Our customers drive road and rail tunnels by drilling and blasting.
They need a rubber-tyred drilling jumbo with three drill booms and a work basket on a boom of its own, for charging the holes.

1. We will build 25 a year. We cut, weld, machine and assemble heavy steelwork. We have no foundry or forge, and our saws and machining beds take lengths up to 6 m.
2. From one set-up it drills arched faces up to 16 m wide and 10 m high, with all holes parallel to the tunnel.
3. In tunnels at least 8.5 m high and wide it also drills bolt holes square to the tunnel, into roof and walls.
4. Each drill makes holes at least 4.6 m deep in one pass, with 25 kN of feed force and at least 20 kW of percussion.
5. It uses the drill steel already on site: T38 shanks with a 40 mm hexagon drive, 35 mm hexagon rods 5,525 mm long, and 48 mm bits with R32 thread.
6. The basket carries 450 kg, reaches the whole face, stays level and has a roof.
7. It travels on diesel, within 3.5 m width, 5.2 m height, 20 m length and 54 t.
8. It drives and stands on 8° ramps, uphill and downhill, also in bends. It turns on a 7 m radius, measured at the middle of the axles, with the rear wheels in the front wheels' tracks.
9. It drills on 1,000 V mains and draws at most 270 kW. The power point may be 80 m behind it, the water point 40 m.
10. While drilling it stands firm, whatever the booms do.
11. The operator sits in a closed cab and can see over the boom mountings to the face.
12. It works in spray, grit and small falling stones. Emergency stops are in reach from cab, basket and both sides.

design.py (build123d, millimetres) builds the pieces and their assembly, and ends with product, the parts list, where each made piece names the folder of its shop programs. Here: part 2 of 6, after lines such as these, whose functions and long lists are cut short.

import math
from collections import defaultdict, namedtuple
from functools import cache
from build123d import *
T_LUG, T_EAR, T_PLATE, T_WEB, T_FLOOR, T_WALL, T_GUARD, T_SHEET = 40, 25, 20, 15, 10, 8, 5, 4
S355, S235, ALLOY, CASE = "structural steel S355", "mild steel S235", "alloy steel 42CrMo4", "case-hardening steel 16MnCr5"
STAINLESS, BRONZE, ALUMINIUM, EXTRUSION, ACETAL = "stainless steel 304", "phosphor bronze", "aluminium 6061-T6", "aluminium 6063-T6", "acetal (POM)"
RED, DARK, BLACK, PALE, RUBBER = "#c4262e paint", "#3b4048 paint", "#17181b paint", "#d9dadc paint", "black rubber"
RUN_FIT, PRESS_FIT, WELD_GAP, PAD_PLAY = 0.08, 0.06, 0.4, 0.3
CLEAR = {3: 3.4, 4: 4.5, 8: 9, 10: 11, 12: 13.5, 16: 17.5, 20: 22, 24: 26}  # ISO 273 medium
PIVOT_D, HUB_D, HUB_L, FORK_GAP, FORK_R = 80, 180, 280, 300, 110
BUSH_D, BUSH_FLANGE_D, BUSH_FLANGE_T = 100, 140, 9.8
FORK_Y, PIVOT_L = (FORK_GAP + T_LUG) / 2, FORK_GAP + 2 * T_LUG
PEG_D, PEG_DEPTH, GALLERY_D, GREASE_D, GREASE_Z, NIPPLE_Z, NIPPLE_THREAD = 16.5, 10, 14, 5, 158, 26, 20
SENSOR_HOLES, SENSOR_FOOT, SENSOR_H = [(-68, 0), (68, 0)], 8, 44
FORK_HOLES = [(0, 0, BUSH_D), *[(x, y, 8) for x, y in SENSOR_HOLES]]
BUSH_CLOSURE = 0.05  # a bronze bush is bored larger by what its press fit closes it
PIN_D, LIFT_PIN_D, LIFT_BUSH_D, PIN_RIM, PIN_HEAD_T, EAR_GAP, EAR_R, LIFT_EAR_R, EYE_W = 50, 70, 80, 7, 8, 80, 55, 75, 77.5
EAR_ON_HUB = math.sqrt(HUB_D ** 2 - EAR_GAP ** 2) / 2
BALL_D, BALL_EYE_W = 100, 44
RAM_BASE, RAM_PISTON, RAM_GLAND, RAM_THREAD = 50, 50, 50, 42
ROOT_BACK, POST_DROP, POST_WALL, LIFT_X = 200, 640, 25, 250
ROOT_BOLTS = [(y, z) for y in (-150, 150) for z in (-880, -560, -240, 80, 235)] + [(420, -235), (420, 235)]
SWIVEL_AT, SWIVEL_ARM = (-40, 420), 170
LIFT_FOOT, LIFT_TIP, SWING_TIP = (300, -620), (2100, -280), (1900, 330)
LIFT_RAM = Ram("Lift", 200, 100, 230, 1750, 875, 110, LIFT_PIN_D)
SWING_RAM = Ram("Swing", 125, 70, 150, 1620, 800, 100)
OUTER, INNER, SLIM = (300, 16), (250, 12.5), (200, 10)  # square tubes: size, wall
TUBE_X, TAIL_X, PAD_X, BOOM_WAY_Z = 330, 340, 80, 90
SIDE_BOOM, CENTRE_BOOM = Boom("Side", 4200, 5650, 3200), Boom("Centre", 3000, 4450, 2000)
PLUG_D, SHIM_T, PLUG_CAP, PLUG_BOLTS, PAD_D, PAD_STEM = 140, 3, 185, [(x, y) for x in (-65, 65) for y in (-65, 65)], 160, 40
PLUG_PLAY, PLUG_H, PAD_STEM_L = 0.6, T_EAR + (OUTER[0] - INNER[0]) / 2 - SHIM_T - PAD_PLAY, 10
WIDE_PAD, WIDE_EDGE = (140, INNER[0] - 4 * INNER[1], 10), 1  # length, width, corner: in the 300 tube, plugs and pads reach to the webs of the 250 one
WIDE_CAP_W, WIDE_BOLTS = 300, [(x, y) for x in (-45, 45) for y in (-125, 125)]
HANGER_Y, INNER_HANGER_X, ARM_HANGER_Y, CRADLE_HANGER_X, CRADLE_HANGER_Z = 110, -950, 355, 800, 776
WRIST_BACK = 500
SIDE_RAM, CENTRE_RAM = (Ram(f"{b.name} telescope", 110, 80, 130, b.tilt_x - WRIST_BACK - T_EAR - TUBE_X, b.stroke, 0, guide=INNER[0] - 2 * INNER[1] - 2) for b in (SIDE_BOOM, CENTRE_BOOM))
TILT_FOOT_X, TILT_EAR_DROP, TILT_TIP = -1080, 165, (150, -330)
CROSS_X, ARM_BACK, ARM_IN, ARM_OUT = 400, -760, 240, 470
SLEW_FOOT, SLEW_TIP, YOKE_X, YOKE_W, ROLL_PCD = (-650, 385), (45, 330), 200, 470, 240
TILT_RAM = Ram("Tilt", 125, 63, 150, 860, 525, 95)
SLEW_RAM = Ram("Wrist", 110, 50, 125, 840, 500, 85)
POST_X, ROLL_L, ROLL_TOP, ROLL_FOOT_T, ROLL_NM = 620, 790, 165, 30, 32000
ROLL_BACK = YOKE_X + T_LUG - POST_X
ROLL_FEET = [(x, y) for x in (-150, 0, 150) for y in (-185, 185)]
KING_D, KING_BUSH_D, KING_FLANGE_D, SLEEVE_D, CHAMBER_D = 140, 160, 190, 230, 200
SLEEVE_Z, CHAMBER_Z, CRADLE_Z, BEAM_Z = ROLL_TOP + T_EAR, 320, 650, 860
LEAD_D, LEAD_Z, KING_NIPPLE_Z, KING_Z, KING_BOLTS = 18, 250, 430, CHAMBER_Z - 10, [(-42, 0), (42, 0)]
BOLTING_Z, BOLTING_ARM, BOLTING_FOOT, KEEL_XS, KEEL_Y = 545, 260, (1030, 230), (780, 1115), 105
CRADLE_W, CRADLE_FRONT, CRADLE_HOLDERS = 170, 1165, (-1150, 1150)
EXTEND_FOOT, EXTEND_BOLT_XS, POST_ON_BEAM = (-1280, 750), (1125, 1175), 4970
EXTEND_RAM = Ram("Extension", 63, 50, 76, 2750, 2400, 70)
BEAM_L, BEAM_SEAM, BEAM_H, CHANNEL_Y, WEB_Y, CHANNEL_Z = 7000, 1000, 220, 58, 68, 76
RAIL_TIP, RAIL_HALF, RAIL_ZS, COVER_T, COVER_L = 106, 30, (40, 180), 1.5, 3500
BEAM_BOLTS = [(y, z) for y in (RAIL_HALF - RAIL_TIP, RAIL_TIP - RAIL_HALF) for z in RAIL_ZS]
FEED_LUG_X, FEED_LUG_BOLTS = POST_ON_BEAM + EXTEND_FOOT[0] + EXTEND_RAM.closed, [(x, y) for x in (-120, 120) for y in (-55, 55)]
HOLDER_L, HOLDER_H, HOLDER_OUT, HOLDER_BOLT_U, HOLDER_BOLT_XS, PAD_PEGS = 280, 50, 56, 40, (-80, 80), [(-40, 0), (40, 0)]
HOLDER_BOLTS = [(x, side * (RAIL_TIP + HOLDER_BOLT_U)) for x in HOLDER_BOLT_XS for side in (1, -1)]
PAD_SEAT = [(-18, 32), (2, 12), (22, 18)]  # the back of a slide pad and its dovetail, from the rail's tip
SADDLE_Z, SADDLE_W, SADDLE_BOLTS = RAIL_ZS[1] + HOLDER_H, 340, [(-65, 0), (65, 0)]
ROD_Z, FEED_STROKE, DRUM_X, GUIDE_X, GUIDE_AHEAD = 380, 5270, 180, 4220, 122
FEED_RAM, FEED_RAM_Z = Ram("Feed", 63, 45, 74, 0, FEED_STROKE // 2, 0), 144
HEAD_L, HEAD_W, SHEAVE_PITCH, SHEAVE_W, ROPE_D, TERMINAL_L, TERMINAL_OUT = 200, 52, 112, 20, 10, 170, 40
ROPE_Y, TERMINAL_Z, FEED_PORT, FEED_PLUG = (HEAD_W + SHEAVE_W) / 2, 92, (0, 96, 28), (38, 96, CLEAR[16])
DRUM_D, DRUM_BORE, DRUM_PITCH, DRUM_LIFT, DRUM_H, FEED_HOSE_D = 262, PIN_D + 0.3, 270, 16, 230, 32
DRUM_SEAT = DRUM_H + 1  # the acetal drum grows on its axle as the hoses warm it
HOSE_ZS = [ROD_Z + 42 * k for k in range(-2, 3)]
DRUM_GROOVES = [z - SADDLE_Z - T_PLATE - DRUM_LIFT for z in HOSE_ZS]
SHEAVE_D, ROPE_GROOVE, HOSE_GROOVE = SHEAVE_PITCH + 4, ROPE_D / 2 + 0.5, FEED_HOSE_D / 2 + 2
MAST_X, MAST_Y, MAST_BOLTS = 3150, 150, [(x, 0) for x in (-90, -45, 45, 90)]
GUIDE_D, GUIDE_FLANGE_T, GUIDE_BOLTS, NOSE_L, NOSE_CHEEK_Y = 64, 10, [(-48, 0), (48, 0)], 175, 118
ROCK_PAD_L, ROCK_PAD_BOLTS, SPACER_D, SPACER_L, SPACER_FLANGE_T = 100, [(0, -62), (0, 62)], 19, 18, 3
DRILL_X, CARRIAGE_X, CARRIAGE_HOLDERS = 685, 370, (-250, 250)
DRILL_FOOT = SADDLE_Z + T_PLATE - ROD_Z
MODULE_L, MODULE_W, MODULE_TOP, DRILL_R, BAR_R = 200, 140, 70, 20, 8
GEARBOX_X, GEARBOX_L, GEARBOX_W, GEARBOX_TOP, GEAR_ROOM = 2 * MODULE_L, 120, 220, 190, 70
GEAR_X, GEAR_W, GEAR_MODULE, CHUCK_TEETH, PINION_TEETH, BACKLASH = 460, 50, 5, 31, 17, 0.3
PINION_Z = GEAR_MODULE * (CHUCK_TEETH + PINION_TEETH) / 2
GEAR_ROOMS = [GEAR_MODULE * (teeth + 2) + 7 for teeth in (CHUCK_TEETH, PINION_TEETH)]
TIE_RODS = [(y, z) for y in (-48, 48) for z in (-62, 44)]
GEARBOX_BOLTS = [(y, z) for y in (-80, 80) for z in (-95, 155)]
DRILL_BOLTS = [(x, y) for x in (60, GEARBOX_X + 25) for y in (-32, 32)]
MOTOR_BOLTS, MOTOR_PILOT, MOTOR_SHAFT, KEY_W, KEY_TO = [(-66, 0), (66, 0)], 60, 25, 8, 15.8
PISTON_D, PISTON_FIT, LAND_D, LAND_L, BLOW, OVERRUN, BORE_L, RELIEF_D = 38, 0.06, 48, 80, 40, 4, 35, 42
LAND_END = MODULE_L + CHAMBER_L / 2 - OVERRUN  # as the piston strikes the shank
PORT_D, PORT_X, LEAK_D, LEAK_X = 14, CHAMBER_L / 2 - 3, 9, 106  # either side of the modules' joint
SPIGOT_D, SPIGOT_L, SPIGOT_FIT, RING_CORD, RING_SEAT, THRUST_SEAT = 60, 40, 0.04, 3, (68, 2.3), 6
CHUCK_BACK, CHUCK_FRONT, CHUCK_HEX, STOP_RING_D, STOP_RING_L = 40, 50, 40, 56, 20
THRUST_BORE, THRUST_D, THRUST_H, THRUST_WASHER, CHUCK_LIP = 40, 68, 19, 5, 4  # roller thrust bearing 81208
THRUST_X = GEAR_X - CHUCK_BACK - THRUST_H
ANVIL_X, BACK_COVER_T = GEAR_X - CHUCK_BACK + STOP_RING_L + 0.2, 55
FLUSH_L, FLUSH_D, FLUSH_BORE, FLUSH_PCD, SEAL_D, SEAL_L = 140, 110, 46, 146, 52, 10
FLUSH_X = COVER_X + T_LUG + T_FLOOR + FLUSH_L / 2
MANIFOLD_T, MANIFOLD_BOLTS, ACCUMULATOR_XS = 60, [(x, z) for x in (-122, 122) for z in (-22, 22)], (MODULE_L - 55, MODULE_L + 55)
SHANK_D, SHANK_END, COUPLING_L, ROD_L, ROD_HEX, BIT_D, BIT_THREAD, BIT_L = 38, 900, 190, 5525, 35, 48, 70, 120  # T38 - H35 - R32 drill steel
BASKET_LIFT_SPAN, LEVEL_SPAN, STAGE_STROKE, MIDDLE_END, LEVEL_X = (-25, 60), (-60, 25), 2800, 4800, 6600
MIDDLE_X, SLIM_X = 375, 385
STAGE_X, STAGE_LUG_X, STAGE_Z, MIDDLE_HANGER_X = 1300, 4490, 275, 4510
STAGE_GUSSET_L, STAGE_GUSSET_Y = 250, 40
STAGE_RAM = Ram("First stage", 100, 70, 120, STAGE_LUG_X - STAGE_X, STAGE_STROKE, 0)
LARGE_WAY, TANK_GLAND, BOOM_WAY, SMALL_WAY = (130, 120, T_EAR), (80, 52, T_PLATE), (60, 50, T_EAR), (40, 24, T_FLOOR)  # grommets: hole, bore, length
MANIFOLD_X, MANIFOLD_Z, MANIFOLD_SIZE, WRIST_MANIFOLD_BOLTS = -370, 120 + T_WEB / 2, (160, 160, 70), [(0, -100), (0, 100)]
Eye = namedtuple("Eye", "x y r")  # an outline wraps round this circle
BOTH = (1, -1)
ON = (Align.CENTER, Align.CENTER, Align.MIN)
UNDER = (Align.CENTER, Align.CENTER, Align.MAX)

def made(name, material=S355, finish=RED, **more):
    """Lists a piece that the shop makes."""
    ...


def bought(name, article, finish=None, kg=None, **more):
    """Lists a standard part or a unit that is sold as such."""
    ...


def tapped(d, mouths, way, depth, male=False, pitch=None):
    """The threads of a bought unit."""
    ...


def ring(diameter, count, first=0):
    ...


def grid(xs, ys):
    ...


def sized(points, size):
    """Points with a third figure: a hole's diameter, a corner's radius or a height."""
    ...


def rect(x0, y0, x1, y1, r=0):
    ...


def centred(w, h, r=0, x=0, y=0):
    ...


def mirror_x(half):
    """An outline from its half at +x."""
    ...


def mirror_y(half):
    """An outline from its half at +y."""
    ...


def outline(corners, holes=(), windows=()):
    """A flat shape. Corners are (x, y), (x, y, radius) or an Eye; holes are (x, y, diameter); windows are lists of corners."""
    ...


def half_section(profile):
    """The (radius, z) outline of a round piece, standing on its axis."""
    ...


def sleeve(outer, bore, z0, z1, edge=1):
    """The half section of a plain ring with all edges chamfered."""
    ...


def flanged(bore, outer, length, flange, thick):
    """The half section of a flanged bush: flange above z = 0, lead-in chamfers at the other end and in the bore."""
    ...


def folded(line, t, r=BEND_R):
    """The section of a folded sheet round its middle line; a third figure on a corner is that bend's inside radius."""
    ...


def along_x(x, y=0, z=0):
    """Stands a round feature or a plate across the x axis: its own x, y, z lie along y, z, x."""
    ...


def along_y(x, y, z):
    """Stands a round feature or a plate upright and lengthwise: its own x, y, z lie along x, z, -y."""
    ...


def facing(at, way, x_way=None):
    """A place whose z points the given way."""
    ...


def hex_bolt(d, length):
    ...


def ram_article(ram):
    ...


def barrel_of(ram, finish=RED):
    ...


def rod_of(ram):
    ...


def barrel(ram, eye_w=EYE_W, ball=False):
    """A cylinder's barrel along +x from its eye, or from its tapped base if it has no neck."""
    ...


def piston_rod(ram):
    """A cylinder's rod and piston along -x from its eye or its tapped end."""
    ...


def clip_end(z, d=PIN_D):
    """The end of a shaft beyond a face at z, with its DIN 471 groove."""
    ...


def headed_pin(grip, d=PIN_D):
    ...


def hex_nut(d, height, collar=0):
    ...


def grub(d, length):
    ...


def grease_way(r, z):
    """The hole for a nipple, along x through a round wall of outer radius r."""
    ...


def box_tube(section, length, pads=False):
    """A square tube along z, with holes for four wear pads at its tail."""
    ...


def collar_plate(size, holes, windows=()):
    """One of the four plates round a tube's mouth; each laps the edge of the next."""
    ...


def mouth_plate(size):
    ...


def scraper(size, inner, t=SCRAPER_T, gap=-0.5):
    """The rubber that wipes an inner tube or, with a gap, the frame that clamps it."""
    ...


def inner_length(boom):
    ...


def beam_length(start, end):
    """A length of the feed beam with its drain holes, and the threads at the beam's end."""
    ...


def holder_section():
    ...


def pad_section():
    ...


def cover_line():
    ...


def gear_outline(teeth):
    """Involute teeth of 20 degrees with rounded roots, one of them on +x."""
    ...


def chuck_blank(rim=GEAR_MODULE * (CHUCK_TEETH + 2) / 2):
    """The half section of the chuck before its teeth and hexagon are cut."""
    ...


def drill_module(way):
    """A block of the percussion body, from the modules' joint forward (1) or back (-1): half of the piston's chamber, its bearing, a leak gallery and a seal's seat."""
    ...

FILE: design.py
@bought("Bolt M12x180", "ISO4017 M12x180")
def make_bolt_m12x180():
    return hex_bolt(12, 180)


@bought("Bolt M12x80", "ISO4017 M12x80")
def make_bolt_m12x80():
    return hex_bolt(12, 80)


@bought("Bolt M12x40", "ISO4017 M12x40")
def make_bolt_m12x40():
    return hex_bolt(12, 40)


@bought("Bolt M10x25", "ISO4017 M10x25")
def make_bolt_m10x25():
    return hex_bolt(10, 25)


@bought("Bolt M10x20", "ISO4017 M10x20")
def make_bolt_m10x20():
    return hex_bolt(10, 20)


@bought("Bolt M8x25", "ISO4017 M8x25")
def make_bolt_m8x25():
    return hex_bolt(8, 25)


@bought("Bolt M8x20", "ISO4017 M8x20")
def make_bolt_m8x20():
    return hex_bolt(8, 20)


@bought("Lock nut M12", "ISO7040 M12")
def make_lock_nut_m12():
    return hex_nut(12, 10.8, 3.6)


@bought("Nut M16", "ISO4032 M16")
def make_nut_m16():
    return hex_nut(16, 14.8)


@bought("Thin nut M20", "ISO4035 M20")
def make_thin_nut_m20():
    return hex_nut(20, 10)


# ==== Boom root


@made("Boom plate")
def make_boom_plate():
    with BuildPart() as p:
        extrude(outline([(-200, -925, 30), (200, -925, 30), (200, -480, 80), (530, -280, 40), (530, 280, 30), (-200, 280, 30)], sized(ROOT_BOLTS, CLEAR[24])), amount=T_LUG / 2, both=True)
    return p.part


@made("Post lug")
def make_post_lug():
    with BuildPart() as p:
        extrude(outline([(-ROOT_BACK, -170), Eye(0, 0, FORK_R), (-ROOT_BACK, 170)], FORK_HOLES), amount=T_LUG / 2, both=True)
    return p.part


@made("Swivel lug")
def make_swivel_lug():
    with BuildPart() as p:
        extrude(outline([(-ROOT_BACK - SWIVEL_AT[0], -100), Eye(0, 0, HUB_D / 2), (-ROOT_BACK - SWIVEL_AT[0], 100)], [(0, 0, BUSH_D)]), amount=T_LUG / 2, both=True)
    return p.part


@made("Swivel ear")
def make_swivel_ear():
    with BuildPart() as p:
        extrude(outline([(EAR_ON_HUB, -120), Eye(SWIVEL_ARM, 0, EAR_R), (EAR_ON_HUB, 120)], [(SWIVEL_ARM, 0, PIN_D)]), amount=T_EAR / 2, both=True)
    return p.part


@made("Post tube")
def make_post_tube():
    with BuildPart() as p:
        Cylinder(HUB_D / 2, POST_DROP - HUB_L)
        Hole(HUB_D / 2 - POST_WALL)
    return p.part


@made("Post cheek")
def make_post_cheek():
    with BuildPart() as p:
        extrude(outline([(EAR_ON_HUB, -760), Eye(*LIFT_FOOT, LIFT_EAR_R), (190, -470, 80), (190, -230, 80), Eye(LIFT_X, 0, 130), (EAR_ON_HUB, 130)], [(*LIFT_FOOT, LIFT_BUSH_D), (LIFT_X, 0, HUB_D + WELD_GAP)]), amount=T_EAR / 2, both=True)
    return p.part


@bought("Lift barrel", **barrel_of(LIFT_RAM))
def make_lift_barrel():
    return barrel(LIFT_RAM)


@bought("Lift rod", **rod_of(LIFT_RAM))
def make_lift_rod():
    return piston_rod(LIFT_RAM)


@bought("Swing barrel", **barrel_of(SWING_RAM))
def make_swing_barrel():
    return barrel(SWING_RAM, BALL_EYE_W, ball=True)


@bought("Swing rod", **rod_of(SWING_RAM))
def make_swing_rod():
    return piston_rod(SWING_RAM)


@bought("Swing ball", **rod_of(SWING_RAM))
def make_swing_ball():  # the inner ring of the barrel's spherical bearing
    with BuildPart() as p:
        Sphere(BALL_D / 2 - 0.1)
        Box(BALL_D, BALL_D, EYE_W, mode=Mode.INTERSECT)
        Hole(PIN_D / 2)
    return p.part


# ==== Telescope


@made("Side outer tube")
def make_side_outer_tube():
    return box_tube(OUTER, SIDE_BOOM.tube_end - TUBE_X)


@made("Centre outer tube")
def make_centre_outer_tube():
    return box_tube(OUTER, CENTRE_BOOM.tube_end - TUBE_X)


@made("Side inner tube", "structural steel S690")
def make_side_inner_tube():
    return box_tube(INNER, inner_length(SIDE_BOOM), pads=True)


@made("Centre inner tube")
def make_centre_inner_tube():
    return box_tube(INNER, inner_length(CENTRE_BOOM), pads=True)


@made("Boom fork")
def make_boom_fork():
    with BuildPart() as p:
        extrude(outline([Eye(0, 0, FORK_R), *mirror_y([(400, -145, 200), (900, -60, 40)])], FORK_HOLES), amount=T_LUG / 2, both=True)
    return p.part


@made("Boom bulkhead")
def make_boom_bulkhead():
    with BuildPart() as p:
        extrude(outline(centred(OUTER[0] - 10, OUTER[0] - 10, 28), [(0, 0, CLEAR[24]), (0, BOOM_WAY_Z, BOOM_WAY[0])]), amount=T_EAR / 2, both=True)
    return p.part


@made("Lift ear")
def make_lift_ear():
    with BuildPart() as p:
        extrude(outline([(-70, -OUTER[0] / 2), Eye(0, LIFT_TIP[1], LIFT_EAR_R), (560, -OUTER[0] / 2 - 20), (560, -OUTER[0] / 2)], [(0, LIFT_TIP[1], LIFT_BUSH_D)]), amount=T_EAR / 2, both=True)
    return p.part


@made("Swing ear")
def make_swing_ear():
    with BuildPart() as p:
        extrude(outline([(-80, OUTER[0] / 2), (480, OUTER[0] / 2), (480, OUTER[0] / 2 + 20), Eye(0, SWING_TIP[1], EAR_R)], [(0, SWING_TIP[1], PIN_D)]), amount=T_EAR / 2, both=True)
    return p.part


@made("Collar plate")
def make_collar_plate():
    length, width, corner = WIDE_PAD
    return collar_plate(OUTER[0], sized(WIDE_BOLTS, 16), [centred(length + PLUG_PLAY, width + PLUG_PLAY, corner)])


@made("Mouth plate")
def make_mouth_plate():
    return mouth_plate(OUTER[0])


@made("Scraper", "rubber NBR", RUBBER)
def make_scraper():
    return scraper(OUTER[0], INNER)


@made("Scraper frame", S235)
def make_scraper_frame():
    return scraper(OUTER[0], INNER, T_GUARD, 6)


@made("Wear plug", BRONZE, "bronze")
def make_wear_plug():
    r, depth = PLUG_D / 2, PLUG_H
    with BuildPart() as p:
        revolve(half_section([(0, -depth), (r - 2, -depth), (r, 2 - depth), (r, -1), (r - 1, 0), (0, 0)]))
    return p.part


@bought("Plug shim", "laminated steel shim 140 x 3, peels in steps of 0.05", "steel")
def make_plug_shim():
    return grub(PLUG_D, SHIM_T)  # sets the telescope's play


@made("Plug cap")
def make_plug_cap():
    with BuildPart() as p:
        extrude(outline(centred(PLUG_CAP, PLUG_CAP, 25), sized(PLUG_BOLTS, CLEAR[16])), amount=T_EAR / 2, both=True)
    return p.part


@made("Wear pad", BRONZE, "bronze")
def make_wear_pad():  # faced to suit the measured bore of the tube it runs in
    stem, top = (PAD_STEM + PRESS_FIT) / 2, (INNER[0] - SLIM[0]) / 2 - INNER[1] - PAD_PLAY
    with BuildPart() as p:
        revolve(half_section([(0, -PAD_STEM_L), (stem - 1, -PAD_STEM_L), (stem, 1 - PAD_STEM_L), (stem, 0), (PAD_D / 2, 0), (PAD_D / 2, top - 1), (PAD_D / 2 - 2, top), (0, top)]))
    return p.part


@made("Wide plug", BRONZE, "bronze")
def make_wide_plug():
    with BuildPart() as p:
        extrude(outline(centred(*WIDE_PAD)), amount=-PLUG_H)
        chamfer(p.faces().sort_by(Axis.Z)[0].edges(), WIDE_EDGE)
    return p.part


@bought("Wide shim", "laminated steel shim 140 x 200 x 3, peels in steps of 0.05", "steel")
def make_wide_shim():  # sets the telescope's play
    with BuildPart() as p:
        extrude(outline(centred(*WIDE_PAD)), amount=-SHIM_T)
    return p.part


@made("Wide cap")
def make_wide_cap():
    with BuildPart() as p:
        extrude(outline(centred(WIDE_PAD[0], WIDE_CAP_W, 25), sized(WIDE_BOLTS, CLEAR[16])), amount=T_EAR / 2, both=True)
    return p.part


@made("Wide pad", BRONZE, "bronze")
def make_wide_pad():  # faced to suit the measured bore of the tube it runs in
    with BuildPart() as p:
        extrude(outline(centred(*WIDE_PAD)), amount=(OUTER[0] - INNER[0]) / 2 - OUTER[1] - PAD_PLAY)
        Cylinder((PAD_STEM + PRESS_FIT) / 2, PAD_STEM_L, align=UNDER)
        ends = p.faces().sort_by(Axis.Z)
        chamfer(ends[0].edges() + ends[-1].edges(), WIDE_EDGE)
    return p.part


@made("Hose hanger")
def make_hose_hanger():
    with BuildPart() as p:
        extrude(outline([(0, -100), (HANGER_Y + 100, -100, 50), (HANGER_Y + 100, 100, 50), (0, 100)], windows=[centred(160, 160, 30, HANGER_Y)]), amount=T_WEB / 2, both=True)
    return p.part


@bought("Side telescope barrel", **barrel_of(SIDE_RAM))
def make_side_telescope_barrel():
    return barrel(SIDE_RAM)


@bought("Side telescope rod", **rod_of(SIDE_RAM))
def make_side_telescope_rod():
    return piston_rod(SIDE_RAM)


@bought("Centre telescope barrel", **barrel_of(CENTRE_RAM))
def make_centre_telescope_barrel():
    return barrel(CENTRE_RAM)


@bought("Centre telescope rod", **rod_of(CENTRE_RAM))
def make_centre_telescope_rod():
    return piston_rod(CENTRE_RAM)


# ==== Wrist


@made("Wrist flange")
def make_wrist_flange():
    with BuildPart() as p:
        extrude(outline(centred(PIVOT_L + 20, 300, 10), [(0, 0, CLEAR[24])]), amount=T_EAR / 2, both=True)
    return p.part


@made("Wrist fork")
def make_wrist_fork():
    with BuildPart() as p:
        extrude(outline([(-WRIST_BACK, -140), (-220, -140, 200), Eye(0, 0, FORK_R), (-220, 140, 200), (-WRIST_BACK, 140)], FORK_HOLES, [[(-430, -75, 25), (-190, -45, 25), (-190, 45, 25), (-430, 75, 25)]]), amount=T_LUG / 2, both=True)
    return p.part


@made("Wrist roof")
def make_wrist_roof():
    with BuildPart() as p:
        extrude(outline(rect(-WRIST_BACK, -FORK_GAP / 2, -230, FORK_GAP / 2), [(MANIFOLD_X, y, 10) for _, y in WRIST_MANIFOLD_BOLTS]), amount=T_WEB / 2, both=True)
    return p.part


@bought("Wrist manifold", "hose manifold, twelve ports G3/8, 250 bar", DARK, 12)
def make_wrist_manifold():
    with BuildPart() as p:
        extrude(outline(centred(MANIFOLD_SIZE[0], 240, 10), sized(WRIST_MANIFOLD_BOLTS, CLEAR[10])), amount=T_FLOOR)
        Box(*MANIFOLD_SIZE, align=ON)
    return p.part


@made("Tilt ear")
def make_tilt_ear():  # on a boom its tail runs on to the wrist flange
    tail = -TILT_FOOT_X - WRIST_BACK - T_EAR
    with BuildPart() as p:
        extrude(outline([(-120, 0), Eye(0, -TILT_EAR_DROP, EAR_R), (65, -85, 20), (tail, -50), (tail, 0)], [(0, -TILT_EAR_DROP, PIN_D)]), amount=T_EAR / 2, both=True)
    return p.part


@bought("Tilt barrel", **barrel_of(TILT_RAM))
def make_tilt_barrel():
    return barrel(TILT_RAM)


@bought("Tilt rod", **rod_of(TILT_RAM))
def make_tilt_rod():
    return piston_rod(TILT_RAM)


@made("Link plate")
def make_link_plate():
    corners = [(-40, -135), (200, -135, 100), Eye(CROSS_X, 0, 125), (330, 250, 60), (190, ARM_OUT, 60), (ARM_BACK, ARM_OUT), (ARM_BACK, ARM_IN), (140, ARM_IN, 30), (140, 135, 30), (-40, 135)]
    with BuildPart() as p:
        extrude(outline(corners, [(CROSS_X, 0, HUB_D + WELD_GAP), (*SLEW_FOOT, 84)]), amount=T_EAR / 2, both=True)
    return p.part


@made("Link end")
def make_link_end():
    with BuildPart() as p:
        extrude(outline(centred(ARM_OUT - ARM_IN, HUB_D)), amount=T_EAR / 2, both=True)
    return p.part


@made("Link wall")
def make_link_wall():
    with BuildPart() as p:
        extrude(outline(rect(ARM_BACK + T_EAR, -HUB_D / 2, 120, HUB_D / 2), windows=[centred(220, 80, 30, x) for x in (-400, -100)]), amount=T_FLOOR / 2, both=True)
    return p.part


@made("Short ear")
def make_short_ear():
    with BuildPart() as p:
        extrude(outline([(0, -65), Eye(SLEW_FOOT[0] - ARM_BACK - T_EAR, 0, EAR_R), (0, 65)], [(SLEW_FOOT[0] - ARM_BACK - T_EAR, 0, PIN_D)]), amount=T_EAR / 2, both=True)
    return p.part


@made("Tilt lever")
def make_tilt_lever():
    with BuildPart() as p:
        extrude(outline([(-20, -HUB_D / 2 - T_EAR), Eye(*TILT_TIP, EAR_R), (295, -HUB_D / 2 - T_EAR)], [(*TILT_TIP, PIN_D)]), amount=T_EAR / 2, both=True)
    return p.part


@bought("Wrist barrel", **barrel_of(SLEW_RAM))
def make_wrist_barrel():
    return barrel(SLEW_RAM)


@bought("Wrist rod", **rod_of(SLEW_RAM))
def make_wrist_rod():
    return piston_rod(SLEW_RAM)


@made("Yoke flange")
def make_yoke_flange():
    with BuildPart() as p:
        extrude(outline(centred(YOKE_W, PIVOT_L + 20, 50), sized(ring(ROLL_PCD, 6), CLEAR[24])), amount=T_LUG / 2, both=True)
    return p.part


@made("Yoke lever")
def make_yoke_lever():
    with BuildPart() as p:
        extrude(outline([(YOKE_X, 40), (YOKE_X, YOKE_W / 2), (170, 320, 60), Eye(*SLEW_TIP, EAR_R)], [(*SLEW_TIP, PIN_D)]), amount=T_EAR / 2, both=True)
    return p.part


ROLL_UNIT = "helical hydraulic rotary actuator, piston 220, 360 degrees, 32 kNm at 210 bar, with bearings, position magnet and counterbalance valve"


@bought("Roll shaft", ROLL_UNIT, RED, 110, threads=tapped(24, [(ROLL_BACK, y, z) for y, z in ring(ROLL_PCD, 6)], (1, 0, 0), 46))
def make_roll_shaft():
    with BuildPart() as p:
        revolve(along_x(ROLL_BACK) * half_section([(0, 0), (150, 0), (150, 50), (70, 50), (70, ROLL_L - 90), (110, ROLL_L - 90), (110, ROLL_L - 50), (90, ROLL_L - 30), (0, ROLL_L - 30)]), Axis.X)
        with Locations(along_x(ROLL_BACK)), Locations(*ring(ROLL_PCD, 6)):
            Cylinder(12, 46, align=ON, mode=Mode.SUBTRACT)
    return p.part


@bought("Roll housing", ROLL_UNIT, RED, 210, threads=tapped(8, [(ROLL_BACK + ROLL_L, y, z) for y, z in SENSOR_HOLES], (-1, 0, 0), 18) + tapped(8, sized(SENSOR_HOLES, ROLL_TOP), (0, 0, -1), 18))
def make_roll_housing():
    skin = [(70.1, 50.2), (150, 50.2), (150, 140), (138, 160), (138, ROLL_L - 170), (150, ROLL_L - 150), (150, ROLL_L - 50, 15), (105, ROLL_L - 20), (100, ROLL_L), (0, ROLL_L)]
    room = [(0, ROLL_L - 29), (90.1, ROLL_L - 29), (110.1, ROLL_L - 49), (110.1, ROLL_L - 90.2), (70.1, ROLL_L - 90.2)]
    with BuildPart() as p:
        extrude(Plane.YZ * outline(mirror_x([(90, 80), (135, ROLL_TOP - ROLL_FOOT_T), (220, ROLL_TOP - ROLL_FOOT_T), (220, ROLL_TOP)])), amount=190, both=True)
        revolve(along_x(ROLL_BACK) * half_section(skin + room), Axis.X)
        with Locations((0, 0, -120)):
            Box(140, 80, 55, align=UNDER)
        with Locations(*ROLL_FEET):
            Hole(CLEAR[20] / 2)
        with Locations(along_x(ROLL_BACK + ROLL_L), Pos(0, 0, ROLL_TOP)), Locations(*SENSOR_HOLES):
            Cylinder(4, 18, align=UNDER, mode=Mode.SUBTRACT)
    return p.part


# ==== King post and cradle


@made("Post base")
def make_post_base():
    with BuildPart() as p:
        extrude(outline(centred(380, 440, 30), [(0, 0, CHAMBER_D), *sized(ROLL_FEET, 20)]), amount=T_EAR / 2, both=True)
    return p.part


@made("Post sleeve")
def make_post_sleeve():
    r, top, step = SLEEVE_D / 2, CRADLE_Z - 10 - SLEEVE_Z, CHAMBER_Z - SLEEVE_Z
    with BuildPart() as p:
        revolve(half_section([(CHAMBER_D / 2, 0), (r, 0), (r, top - 2), (r - 2, top), (KING_BUSH_D / 2 + 1, top), (KING_BUSH_D / 2, top - 1), (KING_BUSH_D / 2, step), (CHAMBER_D / 2, step)]))
        with Locations(along_x(0, 0, LEAD_Z - SLEEVE_Z)):
            Cylinder(LEAD_D / 2, r, align=ON, mode=Mode.SUBTRACT)  # way for the sensor's lead
        add(grease_way(r, KING_NIPPLE_Z - SLEEVE_Z), mode=Mode.SUBTRACT)
    return p.part


@made("King bush", BRONZE, "bronze")
def make_king_bush():
    with BuildPart() as p:
        revolve(flanged(KING_D + BUSH_CLOSURE, KING_BUSH_D + PRESS_FIT, 70, KING_FLANGE_D, BUSH_FLANGE_T))
    return p.part


@made("King pin", finish="steel")
def make_king_pin():
    r, head, seat = (KING_D - RUN_FIT) / 2, CRADLE_W / 2 - 1, CRADLE_Z + T_EAR - KING_Z
    with BuildPart() as p:
        revolve(half_section([(0, 0), (r - 1, 0), (r, 2), (r, seat), (head, seat), (head, seat + T_PLATE - 2), (head - 2, seat + T_PLATE), (0, seat + T_PLATE)]))
        with Locations(*KING_BOLTS):
            Cylinder(8, 32, align=ON, mode=Mode.SUBTRACT)
    return p.part


@made("King retainer", finish="zinc steel")
def make_king_retainer():
    with BuildPart() as p:
        Cylinder(KING_FLANGE_D / 2, T_PLATE)
        Hole(8)
        with Locations(*KING_BOLTS):
            Hole(CLEAR[16] / 2)
    return p.part


@bought("Post sensor", "contactless angle sensor on a stem, CANopen, 24 V 1 W, IP67", BLACK, 1.5)
def make_post_sensor():  # looks up at the magnet in the king pin's retainer
    with BuildPart() as p:
        Cylinder(82, SENSOR_FOOT, align=ON)
        Cylinder(18, KING_Z - T_PLATE - 2 - ROLL_TOP, align=ON)
        with Locations(*SENSOR_HOLES):
            Hole(CLEAR[8] / 2)
    return p.part


@made("Bolting lever")
def make_bolting_lever():
    with BuildPart() as p:
        extrude(outline([Eye(0, 0, SLEEVE_D / 2 + 25), Eye(BOLTING_ARM, 0, EAR_R)], [(0, 0, SLEEVE_D + WELD_GAP), (BOLTING_ARM, 0, PIN_D)]), amount=T_EAR / 2, both=True)
    return p.part


@made("Cradle floor")
def make_cradle_floor():
    with BuildPart() as p:
        extrude(outline(mirror_y([(-950, 110, 10), (-400, 110, 200), (-150, 140, 200), (150, 140, 200), (400, 110, 200), (CRADLE_FRONT, 110, 10)]), [(0, 0, KING_D + WELD_GAP / 2), *sized(grid((-750, -500, 500, 750), (0,)), 110)]), amount=T_EAR / 2, both=True)
    return p.part


@made("Cradle side")
def make_cradle_side():
    low, top = CRADLE_Z + T_EAR, BEAM_Z + RAIL_ZS[0] - HOLDER_H - T_PLATE
    corners = [(-1370, low + 30, 20), (-950, low), (CRADLE_FRONT, low), (1290, low + 80, 20), (1290, top), (-1370, top, 20)]
    with BuildPart() as p:
        extrude(outline(corners, [(*EXTEND_FOOT, PIN_D), *[(x, EXTEND_FOOT[1], CLEAR[16]) for x in EXTEND_BOLT_XS]], [centred(260, 60, 25, x, EXTEND_FOOT[1]) for x in (-1020, -550, 550)]), amount=T_WEB / 2, both=True)
    return p.part


@made("Cradle keel")
def make_cradle_keel():
    with BuildPart() as p:
        extrude(outline([(KEEL_XS[0] - 150, CRADLE_Z), (KEEL_XS[0] - 10, BOLTING_Z - 80, 20), (KEEL_XS[1] + 10, BOLTING_Z - 80, 20), (CRADLE_FRONT - 10, CRADLE_Z)]), amount=T_EAR / 2, both=True)
    return p.part


@made("Keel gusset")
def make_keel_gusset():
    with BuildPart() as p:
        extrude(outline([(-KEEL_Y, CRADLE_Z), (-KEEL_Y, CRADLE_Z - 20), (KEEL_Y - 2 * T_EAR, BOLTING_Z - 70), (KEEL_Y - T_EAR, BOLTING_Z - 70), (KEEL_Y - T_EAR, CRADLE_Z)]), amount=T_PLATE / 2, both=True)
    return p.part


@made("Bolting ear")
def make_bolting_ear():
    with BuildPart() as p:
        extrude(outline([(KEEL_XS[0], KEEL_Y), (KEEL_XS[1], KEEL_Y), Eye(*BOLTING_FOOT, EAR_R), (960, 150, 20), (KEEL_XS[0], KEEL_Y + 20)], [(*BOLTING_FOOT, PIN_D)]), amount=T_EAR / 2, both=True)
    return p.part


@made("Cradle pin", ALLOY, "zinc steel")
def make_cradle_pin():
    return headed_pin(CRADLE_W + 2 * T_WEB)


@bought("Extension barrel", ram_article(EXTEND_RAM), RED, threads=[thread for side in BOTH for thread in tapped(16, [(x - EXTEND_FOOT[0], side * (CRADLE_W - WELD_GAP) / 2, 0) for x in EXTEND_BOLT_XS], (0, -side, 0), 32)])
def make_extension_barrel():  # a block near the gland is bolted between the cradle's sides, so that the long rod can't buckle
    xs = [x - EXTEND_FOOT[0] for x in EXTEND_BOLT_XS]
    with BuildPart() as p:
        add(barrel(EXTEND_RAM, CRADLE_W - 1))
        extrude(along_x(sum(xs) / 2) * outline(centred(CRADLE_W - WELD_GAP, 94, 20), [(0, 0, EXTEND_RAM.barrel - 4)]), amount=45, both=True)
        with Locations(*[along_y(x, side * (CRADLE_W - WELD_GAP) / 2, 0) for x, side in grid(xs, BOTH)]):
            Cylinder(8, 2 * 32, mode=Mode.SUBTRACT)
    return p.part


@bought("Extension rod", **rod_of(EXTEND_RAM))
def make_extension_rod():
    return piston_rod(EXTEND_RAM)


# ==== Feed


@made("Feed beam", EXTRUSION, "aluminium")
def make_feed_beam():
    with BuildPart() as p:
        add(beam_length(BEAM_SEAM, BEAM_L))
        with Locations((FEED_LUG_X, 0)), Locations(*FEED_LUG_BOLTS):
            Cylinder(6, 30, align=ON, mode=Mode.SUBTRACT)
        with Locations(along_y(MAST_X, 0, BEAM_H / 2)), Locations(*MAST_BOLTS):
            Cylinder(5, WEB_Y, align=ON, mode=Mode.SUBTRACT)
    return p.part


@made("Beam tail", EXTRUSION, "aluminium")
def make_beam_tail():
    return beam_length(0, BEAM_SEAM)


@made("Rail cover", STAINLESS, "stainless steel")
def make_rail_cover():  # bonded on in two lengths
    with BuildPart() as p:
        extrude(folded(cover_line(), COVER_T, COVER_T), amount=COVER_L / 2, both=True)
    return p.part


@made("Pad holder", EXTRUSION)
def make_pad_holder():
    with BuildPart() as p:
        extrude(Plane.YZ * outline(holder_section()), amount=HOLDER_L / 2, both=True)
        with Locations(*[(x, HOLDER_BOLT_U, HOLDER_H) for x in HOLDER_BOLT_XS]):
            Cylinder(8, 50, align=UNDER, mode=Mode.SUBTRACT)
        with Locations(along_y(0, HOLDER_OUT, 0)), Locations(*PAD_PEGS):
            Cylinder(8, HOLDER_OUT, align=ON, mode=Mode.SUBTRACT)
    return p.part


@made("Slide pad", "TPU", "black plastic")
def make_slide_pad():
    with BuildPart() as p:
        extrude(Plane.YZ * outline(pad_section()), amount=HOLDER_L / 2, both=True)
        with Locations(along_y(0, PAD_SEAT[-1][0], 0)), Locations(*PAD_PEGS):
            Cylinder(PEG_D / 2, HOLDER_OUT, align=ON, mode=Mode.SUBTRACT)
    return p.part


@made("Saddle")
def make_saddle():
    with BuildPart() as p:
        extrude(outline(centred(HOLDER_L, SADDLE_W, 15), [*sized(HOLDER_BOLTS, CLEAR[16]), *sized(SADDLE_BOLTS, CLEAR[12])]), amount=T_PLATE / 2, both=True)
    return p.part


@made("Carriage")
def make_carriage():
    holes = [(at + x, y) for at in CARRIAGE_HOLDERS for x, y in HOLDER_BOLTS] + [(x - CARRIAGE_X, y) for x, y in DRILL_BOLTS]
    with BuildPart() as p:
        extrude(outline(centred(2 * CARRIAGE_HOLDERS[1] + HOLDER_L, SADDLE_W, 15), sized(holes, CLEAR[16])), amount=T_PLATE / 2, both=True)
    return p.part


@made("Rope anchor")
def make_rope_anchor():
    with BuildPart() as p:
        extrude(outline(mirror_x([(14, FEED_RAM_Z + 41), (28, FEED_RAM_Z + 32), (54, FEED_RAM_Z + 32), (54, SADDLE_Z)]), mirror_x([(ROPE_Y, FEED_RAM_Z + SHEAVE_PITCH / 2, CLEAR[16])])), amount=T_EAR / 2, both=True)
    return p.part


@bought("Rope button", "swaged button stop for 10 mm wire rope", "zinc steel")
def make_rope_button():
    with BuildPart() as p:
        revolve(flanged(ROPE_D, CLEAR[16] - 0.4, T_EAR, 28, 30))
    return p.part


@bought("Rope terminal", "swaged stud terminal M16 for 10 mm wire rope", "zinc steel", threads=tapped(16, [(0, 0, 0)], (0, 0, -1), 120, True))
def make_rope_terminal():
    return grub(16, TERMINAL_L)


@made("Feed lug foot")
def make_feed_lug_foot():
    with BuildPart() as p:
        extrude(outline(centred(300, 160, 15), sized(FEED_LUG_BOLTS, CLEAR[12])), amount=T_PLATE / 2, both=True)
    return p.part


@made("Feed lug ear")
def make_feed_lug_ear():
    with BuildPart() as p:
        extrude(outline([(-85, -T_PLATE), Eye(0, EXTEND_FOOT[1] - BEAM_Z, EAR_R), (85, -T_PLATE)], [(0, EXTEND_FOOT[1] - BEAM_Z, PIN_D)]), amount=T_EAR / 2, both=True)
    return p.part


@made("Feed end plate")
def make_feed_end_plate():
    with BuildPart() as p:
        extrude(outline(mirror_x([(80, -30, 20), (125, 15, 20), (125, 250, 20)]), [*sized(BEAM_BOLTS, CLEAR[16]), (0, FEED_RAM_Z, CLEAR[24]), (-ROPE_Y, TERMINAL_Z, CLEAR[16]), FEED_PORT, FEED_PLUG]), amount=T_EAR / 2, both=True)
    return p.part


@made("Nose plate", finish=PALE)
def make_nose_plate():
    shield = [(-135, 400, 60), (-180, 110, 60), (-100, -40, 40), (100, -40, 40), (180, 110, 60), (135, 400, 60), Eye(0, ROD_Z + 40, 90)]
    holes = [*sized(BEAM_BOLTS, CLEAR[16]), (0, ROD_Z, GUIDE_D), *[(y, ROD_Z, 10) for y, _ in GUIDE_BOLTS], (ROPE_Y, TERMINAL_Z, CLEAR[16])]
    with BuildPart() as p:
        extrude(outline(shield, holes), amount=T_EAR / 2, both=True)
    return p.part


@made("Nose cheek", finish=PALE)
def make_nose_cheek():
    with BuildPart() as p:
        extrude(outline([(0, 20), (70, 20, 30), (NOSE_L, 250), (NOSE_L, 400), (0, 400)], windows=[[(40, 130, 12), (130, 270, 20), (130, 350, 20), (40, 350, 20)]]), amount=T_WEB / 2, both=True)
    return p.part


@made("Nose front", finish=PALE)
def make_nose_front():
    with BuildPart() as p:
        extrude(outline([(-135, 410, 20), (-135, 240, 20), (135, 240, 20), (135, 410, 20), Eye(0, ROD_Z + 20, 90)], [(0, ROD_Z, 66), *sized([(y, ROD_Z + z) for y, z in ROCK_PAD_BOLTS], 12)]), amount=T_PLATE / 2, both=True)
    return p.part


@made("Rock pad", "rubber NR", RUBBER)
def make_rock_pad():
    with BuildPart() as p:
        revolve(half_section([(33, 0), (98, 0), (95, ROCK_PAD_L, 6), (80, ROCK_PAD_L, 6), (78, T_PLATE, 2), (34, T_PLATE)]))
        with Locations(*ROCK_PAD_BOLTS):
            Cone(SPACER_D / 2, SPACER_D / 2 + 0.5, T_PLATE, align=ON, mode=Mode.SUBTRACT)
    return p.part


@bought("Pad spacer", "flanged steel spacer 13 x 19 x 18", "zinc steel")
def make_pad_spacer():
    with BuildPart() as p:
        revolve(flanged(13, SPACER_D, SPACER_L, 28, SPACER_FLANGE_T))
    return p.part


@made("Rod guide")
def make_rod_guide():
    with BuildPart() as p:
        extrude(outline([(-100, DRILL_FOOT), (100, DRILL_FOOT), Eye(0, 10, 65)], [(0, 0, GUIDE_D), *sized(GUIDE_BOLTS, 10)]), amount=T_EAR / 2, both=True)
    return p.part


@made("Guide bush", ALLOY, "steel")
def make_guide_bush():
    with BuildPart() as p:
        revolve(flanged(41.5, GUIDE_D - 0.5, T_EAR, 122, GUIDE_FLANGE_T))
        with Locations(*GUIDE_BOLTS):
            Hole(CLEAR[10] / 2)
    return p.part

FEED_UNIT = "hydraulic feed cylinder 63/45 x 2635, 210 bar, fed through its rod, with greased sheave heads, counterbalance valve and stroke sensor"


@bought("Feed barrel", FEED_UNIT, DARK, 62, threads=tapped(12, [(at + x, y, SADDLE_Z - FEED_RAM_Z) for at in (DRUM_X, GUIDE_X) for x, y in SADDLE_BOLTS], (0, 0, -1), 28))
def make_feed_barrel():
    with BuildPart() as p:
        with Locations(along_x(DRUM_X + HEAD_L / 2 - 20)):
            Cylinder(FEED_RAM.barrel / 2, GUIDE_X - DRUM_X - HEAD_L + 40, align=ON)
        for x, side in ((DRUM_X, 1), (GUIDE_X, -1)):
            with Locations((x, 0, SADDLE_Z - FEED_RAM_Z)):
                Box(HEAD_L, HEAD_W, SADDLE_Z - FEED_RAM_Z + 40, align=UNDER)
                with Locations(*SADDLE_BOLTS):
                    Cylinder(6, 28, align=UNDER, mode=Mode.SUBTRACT)
            revolve(facing((x, 0, 0), (0, side, 0)) * half_section([(0, 20), ((PIN_D - RUN_FIT) / 2, 20), *clip_end(HEAD_W / 2 + SHEAVE_W)]), Axis((x, 0, 0), (0, 1, 0)))
        with Locations(along_x(DRUM_X)):
            Cylinder(FEED_RAM.rod / 2 + 0.1, HEAD_L, mode=Mode.SUBTRACT)
        with Locations(along_x(DRUM_X + HEAD_L / 2)):
            Cylinder(FEED_RAM.bore / 2, FEED_RAM.stroke + RAM_PISTON, align=ON, mode=Mode.SUBTRACT)
    return p.part


@bought("Feed rod", FEED_UNIT, "chrome", 30, threads=tapped(24, [(0, 0, 0)], (1, 0, 0), RAM_THREAD))
def make_feed_rod():
    r, piston, face = FEED_RAM.rod / 2, FEED_RAM.bore / 2 - 0.1, DRUM_X + HEAD_L / 2 + FEED_RAM.stroke
    with BuildPart() as p:
        revolve(outline([(RAM_THREAD, 0), (RAM_THREAD, 12), (0, 12), (0, r), (face, r), (face, piston), (face + RAM_PISTON, piston), (face + RAM_PISTON, 0)]), Axis.X)
        extrude(Plane.YZ * outline(rect(-20, -62, 50, -15, 4)), amount=50)  # port block
    return p.part


@made("Sheave", BRONZE, "bronze")
def make_sheave():
    with BuildPart() as p:
        revolve(sleeve(SHEAVE_D, PIN_D, 0, SHEAVE_W, 0.5))
        revolve(half_section([Eye(SHEAVE_PITCH / 2, SHEAVE_W / 2, ROPE_GROOVE), Eye(SHEAVE_PITCH, SHEAVE_W / 2, ROPE_GROOVE)]), mode=Mode.SUBTRACT)
    return p.part


@made("Drum axle", finish="steel")
def make_drum_axle():
    with BuildPart() as p:
        revolve(half_section([(0, 0), (40, 0), (40, DRUM_LIFT), ((PIN_D - RUN_FIT) / 2, DRUM_LIFT), *clip_end(DRUM_LIFT + DRUM_SEAT)]))
    return p.part


@made("Hose drum", ACETAL, "black plastic")
def make_hose_drum():
    with BuildPart() as p:
        revolve(sleeve(DRUM_D, DRUM_BORE, 0, DRUM_H))
        with Locations(*[(0, 0, z) for z in DRUM_GROOVES]):
            Torus(DRUM_PITCH / 2, HOSE_GROOVE, mode=Mode.SUBTRACT)
    return p.part


@made("Mast foot")
def make_mast_foot():
    with BuildPart() as p:
        extrude(outline(centred(230, 38, 8), sized(MAST_BOLTS, CLEAR[10])), amount=T_WEB / 2, both=True)
    return p.part


@made("Hose mast")
def make_hose_mast():  # reaches round the carriage's way and carries the bulkhead fittings of the drill's hoses
    low, high = BEAM_H / 2 - 16, BEAM_H / 2 + 16
    corners = [(WEB_Y + T_WEB, low), (230, low, 30), (230, 505, 30), (118, 505, 15), (118, 268, 8), (178, 268, 4), (178, high, 8), (WEB_Y + T_WEB, high)]
    with BuildPart() as p:
        extrude(outline(corners, [(MAST_Y, z, 25) for z in HOSE_ZS]), amount=T_PLATE / 2, both=True)
    return p.part

# ==== Rock drill


@made("Drill back cover", ALLOY, DARK)
def make_drill_back_cover():
    with BuildPart() as p:
        extrude(Plane.YZ * outline(rect(-MODULE_W / 2, DRILL_FOOT, MODULE_W / 2, MODULE_TOP, BAR_R), sized(TIE_RODS, CLEAR[16])), amount=-BACK_COVER_T)
        Cylinder(PISTON_D / 2 + 2, BLOW + 4, rotation=(0, 90, 0), align=UNDER, mode=Mode.SUBTRACT)
        Cylinder(5, BACK_COVER_T, rotation=(0, 90, 0), align=UNDER, mode=Mode.SUBTRACT)
    return p.part


@bought("Breather", "sintered breather plug M10", "bronze", threads=tapped(10, [(0, 0, 0)], (0, 0, -1), 10, True))
def make_breather():
    with BuildPart() as p:
        revolve(flanged(5, 10, 10, 16, 8))
    return p.part


@made("Rear cylinder", ALLOY, DARK)
def make_rear_cylinder():
    with BuildPart() as p:
        add(drill_module(-1))
        Cylinder(RING_SEAT[0] / 2, 2 * RING_SEAT[1], rotation=(0, 90, 0), mode=Mode.SUBTRACT)
        with Locations(*[(x - MODULE_L, y, DRILL_FOOT) for x, y in DRILL_BOLTS[:2]]):
            Cylinder(8, 30, align=ON, mode=Mode.SUBTRACT)
    return p.part


@made("Front cylinder", ALLOY, DARK)
def make_front_cylinder():
    with BuildPart() as p:
        add(drill_module(1))
        with Locations(along_x(MODULE_L)):
            Cylinder(BUSH_D / 2, 2 * THRUST_SEAT, mode=Mode.SUBTRACT)
    return p.part


@made("Module spigot", ALLOY, "steel")
def make_module_spigot():
    with BuildPart() as p:
        revolve(sleeve(SPIGOT_D - SPIGOT_FIT, LAND_D + 1, -SPIGOT_L / 2, SPIGOT_L / 2))
    return p.part


@made("Thrust ring", ALLOY, "steel")
def make_thrust_ring():  # centres the gear housing, keeps the front seal in, and seats the thrust bearing
    r, bore, seat, step, floor = (BUSH_D - SPIGOT_FIT) / 2, PISTON_D / 2 + 0.5, THRUST_D / 2, GEARBOX_L - GEAR_ROOM - T_LUG + 0.8, THRUST_X - GEARBOX_X
    with BuildPart() as p:
        revolve(half_section([(bore, -THRUST_SEAT), (r - 1, -THRUST_SEAT), (r, 1 - THRUST_SEAT), (r, step - 1), (r - 1, step), (seat + 1, step), (seat, step - 1), (seat, floor), (bore, floor)]))
    return p.part

THRUST_UNIT = "cylindrical roller thrust bearing 81208, 40 x 68 x 19, packed with grease"


@bought("Thrust bearing", THRUST_UNIT, "steel")
def make_thrust_bearing():  # housing washer and caged rollers; takes the feed force from the turning chuck
    bore, r, top = THRUST_BORE / 2 + 1, THRUST_D / 2, THRUST_H - THRUST_WASHER
    with BuildPart() as p:
        revolve(half_section([(bore, 0), (r, 0), (r, THRUST_WASHER), (r - 1, THRUST_WASHER), (r - 1, top), (bore, top)]))
    return p.part


@bought("Thrust washer", THRUST_UNIT, "steel")
def make_thrust_washer():  # the bearing's shaft washer, centred in the chuck
    with BuildPart() as p:
        revolve(sleeve(THRUST_D, THRUST_BORE, THRUST_H - THRUST_WASHER, THRUST_H, 0.5))
    return p.part


@made("Percussion piston", CASE, "steel")
def make_percussion_piston():  # double-acting; its ground land seals by its gap, and each stem runs in a rod seal
    r, land, front = (PISTON_D - PISTON_FIT) / 2, (LAND_D - PISTON_FIT) / 2, LAND_END
    with BuildPart() as p:
        revolve(half_section([(0, -2), (r - 1, -2), (r, 0), *[(radius, front - LAND_L / 2 - z) for radius, z in mirror_y([(r, LAND_L / 2 + 1), (r + 0.3, LAND_L / 2 + 0.3), (r + 1, LAND_L / 2), (land, LAND_L / 2)])], (r, ANVIL_X - 2), (r - 1, ANVIL_X), (0, ANVIL_X)]))
    return p.part


@made("Gear housing", ALLOY, DARK)
def make_gear_housing():
    with BuildPart() as p:
        extrude(Plane.YZ * outline(rect(-GEARBOX_W / 2, DRILL_FOOT, GEARBOX_W / 2, GEARBOX_TOP, DRILL_R), [(0, 0, BUSH_D), (0, PINION_Z, MOTOR_PILOT), *sized(GEARBOX_BOLTS, 16)]), amount=GEARBOX_L)
        for z, room in zip((0, PINION_Z), GEAR_ROOMS):
            with Locations(along_x(GEARBOX_L, 0, z)):
                Cylinder(room / 2, GEAR_ROOM, align=UNDER, mode=Mode.SUBTRACT)
        with Locations(along_x(0)), Locations(*TIE_RODS):
            Cylinder(8, 34, align=ON, mode=Mode.SUBTRACT)
        with Locations(along_x(0, 0, PINION_Z)), Locations(*MOTOR_BOLTS):
            Cylinder(6, 30, align=ON, mode=Mode.SUBTRACT)
        with Locations(along_y(GEARBOX_L - GEAR_ROOM / 2, GEARBOX_W / 2, 0)):
            Cylinder(5, GEARBOX_W / 2, align=ON, mode=Mode.SUBTRACT)
        with Locations(*[(x - GEARBOX_X, y, DRILL_FOOT) for x, y in DRILL_BOLTS[2:]]):
            Cylinder(8, 30, align=ON, mode=Mode.SUBTRACT)
    return p.part


@made("Gear cover", finish=DARK)
def make_gear_cover():
    with BuildPart() as p:
        extrude(outline(rect(-GEARBOX_W / 2, DRILL_FOOT + 5, GEARBOX_W / 2, GEARBOX_TOP, DRILL_R), [(0, 0, BUSH_D), *sized(GEARBOX_BOLTS, CLEAR[16]), *sized(ring(FLUSH_PCD, 4, 45), 12)]), amount=T_LUG / 2, both=True)
    return p.part


@made("Chuck gear", CASE, "steel")
def make_chuck_gear():
    with BuildPart() as p:
        revolve(chuck_blank(BUSH_D / 2))
        extrude(gear_outline(CHUCK_TEETH), amount=GEAR_W)
        with BuildSketch():
            RegularPolygon(CHUCK_HEX / 2, 6, major_radius=False)
        extrude(amount=GEAR_W + CHUCK_FRONT, both=True, mode=Mode.SUBTRACT)
    return p.part


@made("Pinion", ALLOY, "steel")
def make_pinion():
    with BuildPart() as p:
        extrude(gear_outline(PINION_TEETH), amount=GEAR_W)
        Hole(MOTOR_SHAFT / 2)
        Box(KEY_TO, KEY_W, GEAR_W, align=(Align.MIN, Align.CENTER, Align.MIN), mode=Mode.SUBTRACT)  # DIN 6885 keyway
    return p.part


@made("Stop ring", ALLOY, "steel")
def make_stop_ring():
    with BuildPart() as p:
        revolve(sleeve(STOP_RING_D + PRESS_FIT, SHANK_D + 0.2, 0, STOP_RING_L, 0.5))
    return p.part


@made("Flushing head", STAINLESS, "stainless steel")
def make_flushing_head():
    r, end = FLUSH_D / 2, FLUSH_L / 2
    with BuildPart() as p:
        revolve(half_section(mirror_y([(r, end - 2), (r - 2, end), (SEAL_D / 2, end), (SEAL_D / 2, end - SEAL_L), (FLUSH_BORE / 2, end - SEAL_L)])))
        Cylinder(PORT_D / 2, r, rotation=(0, 90, 0), align=ON, mode=Mode.SUBTRACT)  # water inlet
    return p.part


@made("Flushing plate", STAINLESS, "stainless steel")
def make_flushing_plate():  # keeps a water seal in, and the front stop ring
    with BuildPart() as p:
        extrude(outline(centred(140, 140, 20), [(0, 0, SHANK_D + 2), *sized(ring(FLUSH_PCD, 4, 45), CLEAR[12])]), amount=T_FLOOR / 2, both=True)
    return p.part


@bought("Drill seal", "rod seal 38 x 52 x 10", RUBBER, material="rubber NBR")
def make_drill_seal():
    with BuildPart() as p:
        revolve(sleeve(SEAL_D, SHANK_D - 1.9, 0, SEAL_L))
    return p.part


@bought("Module seal", "ORING 60x3")
def make_module_seal():
    with BuildPart() as p:
        Torus((SPIGOT_D + RING_CORD) / 2, RING_CORD / 2)
    return p.part

ORBIT_UNIT = "hydraulic orbit motor 80 cm3, 220 Nm, 750 rpm, keyed 25 shaft"


@bought("Rotation motor", ORBIT_UNIT, BLACK, 9)
def make_rotation_motor():
    with BuildPart() as p:
        revolve(half_section([(0, -170), (40, -170), (45, -165), (45, -20), (MOTOR_PILOT / 2 - 0.03, -20), (MOTOR_PILOT / 2 - 0.03, 30), (MOTOR_SHAFT / 2 + 0.1, 30), (MOTOR_SHAFT / 2 + 0.1, -60), (0, -60)]))
        extrude(outline(centred(164, 92, 30), [(0, 0, 40), *sized(MOTOR_BOLTS, CLEAR[12])]), amount=-T_PLATE)
    return p.part


@bought("Rotation shaft", ORBIT_UNIT, "steel", threads=tapped(8, [(0, 0, GEAR_W)], (0, 0, -1), 20))
def make_rotation_shaft():
    with BuildPart() as p:
        with Locations((0, 0, GEAR_W)):
            Cylinder(MOTOR_SHAFT / 2 - 0.02, GEAR_X + GEAR_W - GEARBOX_X + 59.8, align=UNDER)
        Cylinder(MOTOR_SHAFT / 2 + 4, 25, align=UNDER)
        Box(KEY_TO - 0.3, KEY_W - 0.04, GEAR_W - 4, align=(Align.MIN, Align.CENTER, Align.MIN))
        with Locations((0, 0, GEAR_W)):
            Cylinder(4, 20, align=UNDER, mode=Mode.SUBTRACT)
    return p.part


@made("Pinion disc", finish="steel")
def make_pinion_disc():
    with BuildPart() as p:
        Cylinder(20, T_SHEET)
        Hole(CLEAR[8] / 2)
    return p.part


@bought("Accumulator", "diaphragm accumulator 0.5 l, 250 bar, M20 stud", DARK, 4, threads=tapped(20, [(0, 0, 0)], (0, 0, -1), 24, True))
def make_accumulator():
    with BuildPart() as p:
        revolve(half_section([(0, -24), (10, -24), (10, 0), (24, 0), (24, 10), (52, 22, 12), (52, 84, 36), (0, 84)]))
    return p.part


@bought("Drill manifold", "self-reversing 4/2 percussion valve, 235 bar, on a hose manifold, with its face seals", DARK, 20,
        threads=tapped(20, [(x, MANIFOLD_T, 0) for x in ACCUMULATOR_XS], (0, -1, 0), 30))


def make_drill_manifold():
    with BuildPart() as p:
        extrude(Plane.XZ * outline(rect(0, -105, 40, 105, 10)), amount=-90)
        extrude(Plane.XZ * outline(rect(20, -60, MODULE_L + 140, 60, 10), [(MODULE_L + x, z, CLEAR[12]) for x, z in MANIFOLD_BOLTS]), amount=-MANIFOLD_T)
        with Locations(*[along_y(x, MANIFOLD_T, 0) for x in ACCUMULATOR_XS]):
            Cylinder(10, 30, align=ON, mode=Mode.SUBTRACT)
    return p.part


@bought("Bolt M16x480", "tie bolt, hexagon head, M16 x 480, class 10.9", "blackened steel", threads=tapped(16, [(0, 0, -480)], (0, 0, 1), 57, True))
def make_bolt_m16x480():
    return hex_bolt(16, 480)


@bought("Shank", "shank adapter T38, hexagon 40 drive", "steel", threads=tapped(SHANK_D, [(0, 0, SHANK_END)], (0, 0, -1), COUPLING_L / 2, True, 15.6))
def make_shank():
    back, front = ANVIL_X, GEAR_X + GEAR_W + CHUCK_FRONT - STOP_RING_L - 1.2
    with BuildPart() as p:
        with Locations((0, 0, SHANK_END)):
            Cylinder(SHANK_D / 2, SHANK_END - ANVIL_X, align=UNDER)
        with BuildSketch(Plane.XY.offset(back)):
            RegularPolygon(CHUCK_HEX / 2 - 0.1, 6, major_radius=False)
        extrude(amount=front - back)
        with Locations((0, 0, FLUSH_X)):
            Cylinder(6, SHANK_END, align=ON, mode=Mode.SUBTRACT)
            Box(2 * SHANK_D, 10, 36, mode=Mode.SUBTRACT)  # flushing slot
    return p.part


@bought("Coupling", "coupling sleeve T38", "blackened steel", threads=tapped(SHANK_D, [(0, 0, -COUPLING_L / 2)], (0, 0, 1), COUPLING_L, False, 15.6))
def make_coupling():
    with BuildPart() as p:
        revolve(sleeve(55, SHANK_D, -COUPLING_L / 2, COUPLING_L / 2))
    return p.part


@bought("Drill rod", "drifter rod T38-H35-R32, 18 ft", "blackened steel", 44, threads=tapped(SHANK_D, [(0, 0, 0)], (0, 0, 1), COUPLING_L / 2, True, 15.6) + tapped(32, [(0, 0, ROD_L)], (0, 0, -1), BIT_THREAD, True, 12.7))
def make_drill_rod():
    with BuildPart() as p:
        with BuildSketch(Plane.XY.offset(COUPLING_L / 2)):
            RegularPolygon(ROD_HEX / 2, 6, major_radius=False)
        extrude(amount=ROD_L - COUPLING_L / 2 - BIT_THREAD)
        Cylinder(SHANK_D / 2, COUPLING_L / 2, align=ON)
        Cylinder(16, ROD_L, align=ON)
        Hole(4.75)
    return p.part


@bought("Drill bit", "button bit 48, R32", "steel", threads=tapped(32, [(0, 0, 0)], (0, 0, 1), BIT_THREAD, False, 12.7))
def make_drill_bit():
    with BuildPart() as p:
        revolve(half_section([(16, 0), (21, 0), (21, 80), (BIT_D / 2, BIT_L - 12), (BIT_D / 2 - 3, BIT_L - 4), (3, BIT_L - 4), (3, BIT_THREAD), (16, BIT_THREAD)]))
        with Locations(*sized(ring(28, 6), BIT_L - 4)):
            Cone(5, 2, 4, align=ON)
    return p.part


# ==== Basket boom and basket


@made("Middle tube")
def make_middle_tube():
    return box_tube(INNER, MIDDLE_END - MIDDLE_X, pads=True)


@made("Slim tube")
def make_slim_tube():
    return box_tube(SLIM, LEVEL_X - WRIST_BACK - T_EAR - SLIM_X, pads=True)


@made("Middle bulkhead")
def make_middle_bulkhead():
    with BuildPart() as p:
        extrude(outline(centred(INNER[0] - 16, INNER[0] - 16, 26), [(0, 0, CLEAR[24]), (0, 80, 40)]), amount=T_EAR / 2, both=True)
    return p.part


@made("Small collar plate")
def make_small_collar_plate():
    return collar_plate(INNER[0], [(0, 0, PLUG_D + PLUG_PLAY), *sized(PLUG_BOLTS, 16)])


@made("Small mouth plate")
def make_small_mouth_plate():
    return mouth_plate(INNER[0])


@made("Small scraper", "rubber NBR", RUBBER)
def make_small_scraper():
    return scraper(INNER[0], SLIM)


@made("Small scraper frame", S235)
def make_small_scraper_frame():
    return scraper(INNER[0], SLIM, T_GUARD, 6)


@made("Stage bracket")
def make_stage_bracket():
    with BuildPart() as p:
        extrude(outline([(-110, OUTER[0] / 2), (110, OUTER[0] / 2), Eye(0, STAGE_Z, 65)], [(0, STAGE_Z, CLEAR[24])]), amount=T_EAR / 2, both=True)
    return p.part


@made("Stage lug")
def make_stage_lug():
    with BuildPart() as p:
        extrude(outline([(-90, INNER[0] / 2), (90, INNER[0] / 2), Eye(0, STAGE_Z, 50)], [(0, STAGE_Z, CLEAR[24])]), amount=T_EAR / 2, both=True)
    return p.part


@made("Stage gusset")
def make_stage_gusset():  # backs the bracket on the outer tube, and the lug on the middle tube's collar
    low = OUTER[0] / 2
    with BuildPart() as p:
        extrude(outline([(0, low), (STAGE_GUSSET_L, low), (STAGE_GUSSET_L, low + 15), (25, STAGE_Z + 10), (0, STAGE_Z + 10)]), amount=T_WEB / 2, both=True)
    return p.part


@bought("First stage barrel", **barrel_of(STAGE_RAM))
def make_first_stage_barrel():
    return barrel(STAGE_RAM)


@bought("First stage rod", **rod_of(STAGE_RAM))
def make_first_stage_rod():
    return piston_rod(STAGE_RAM)
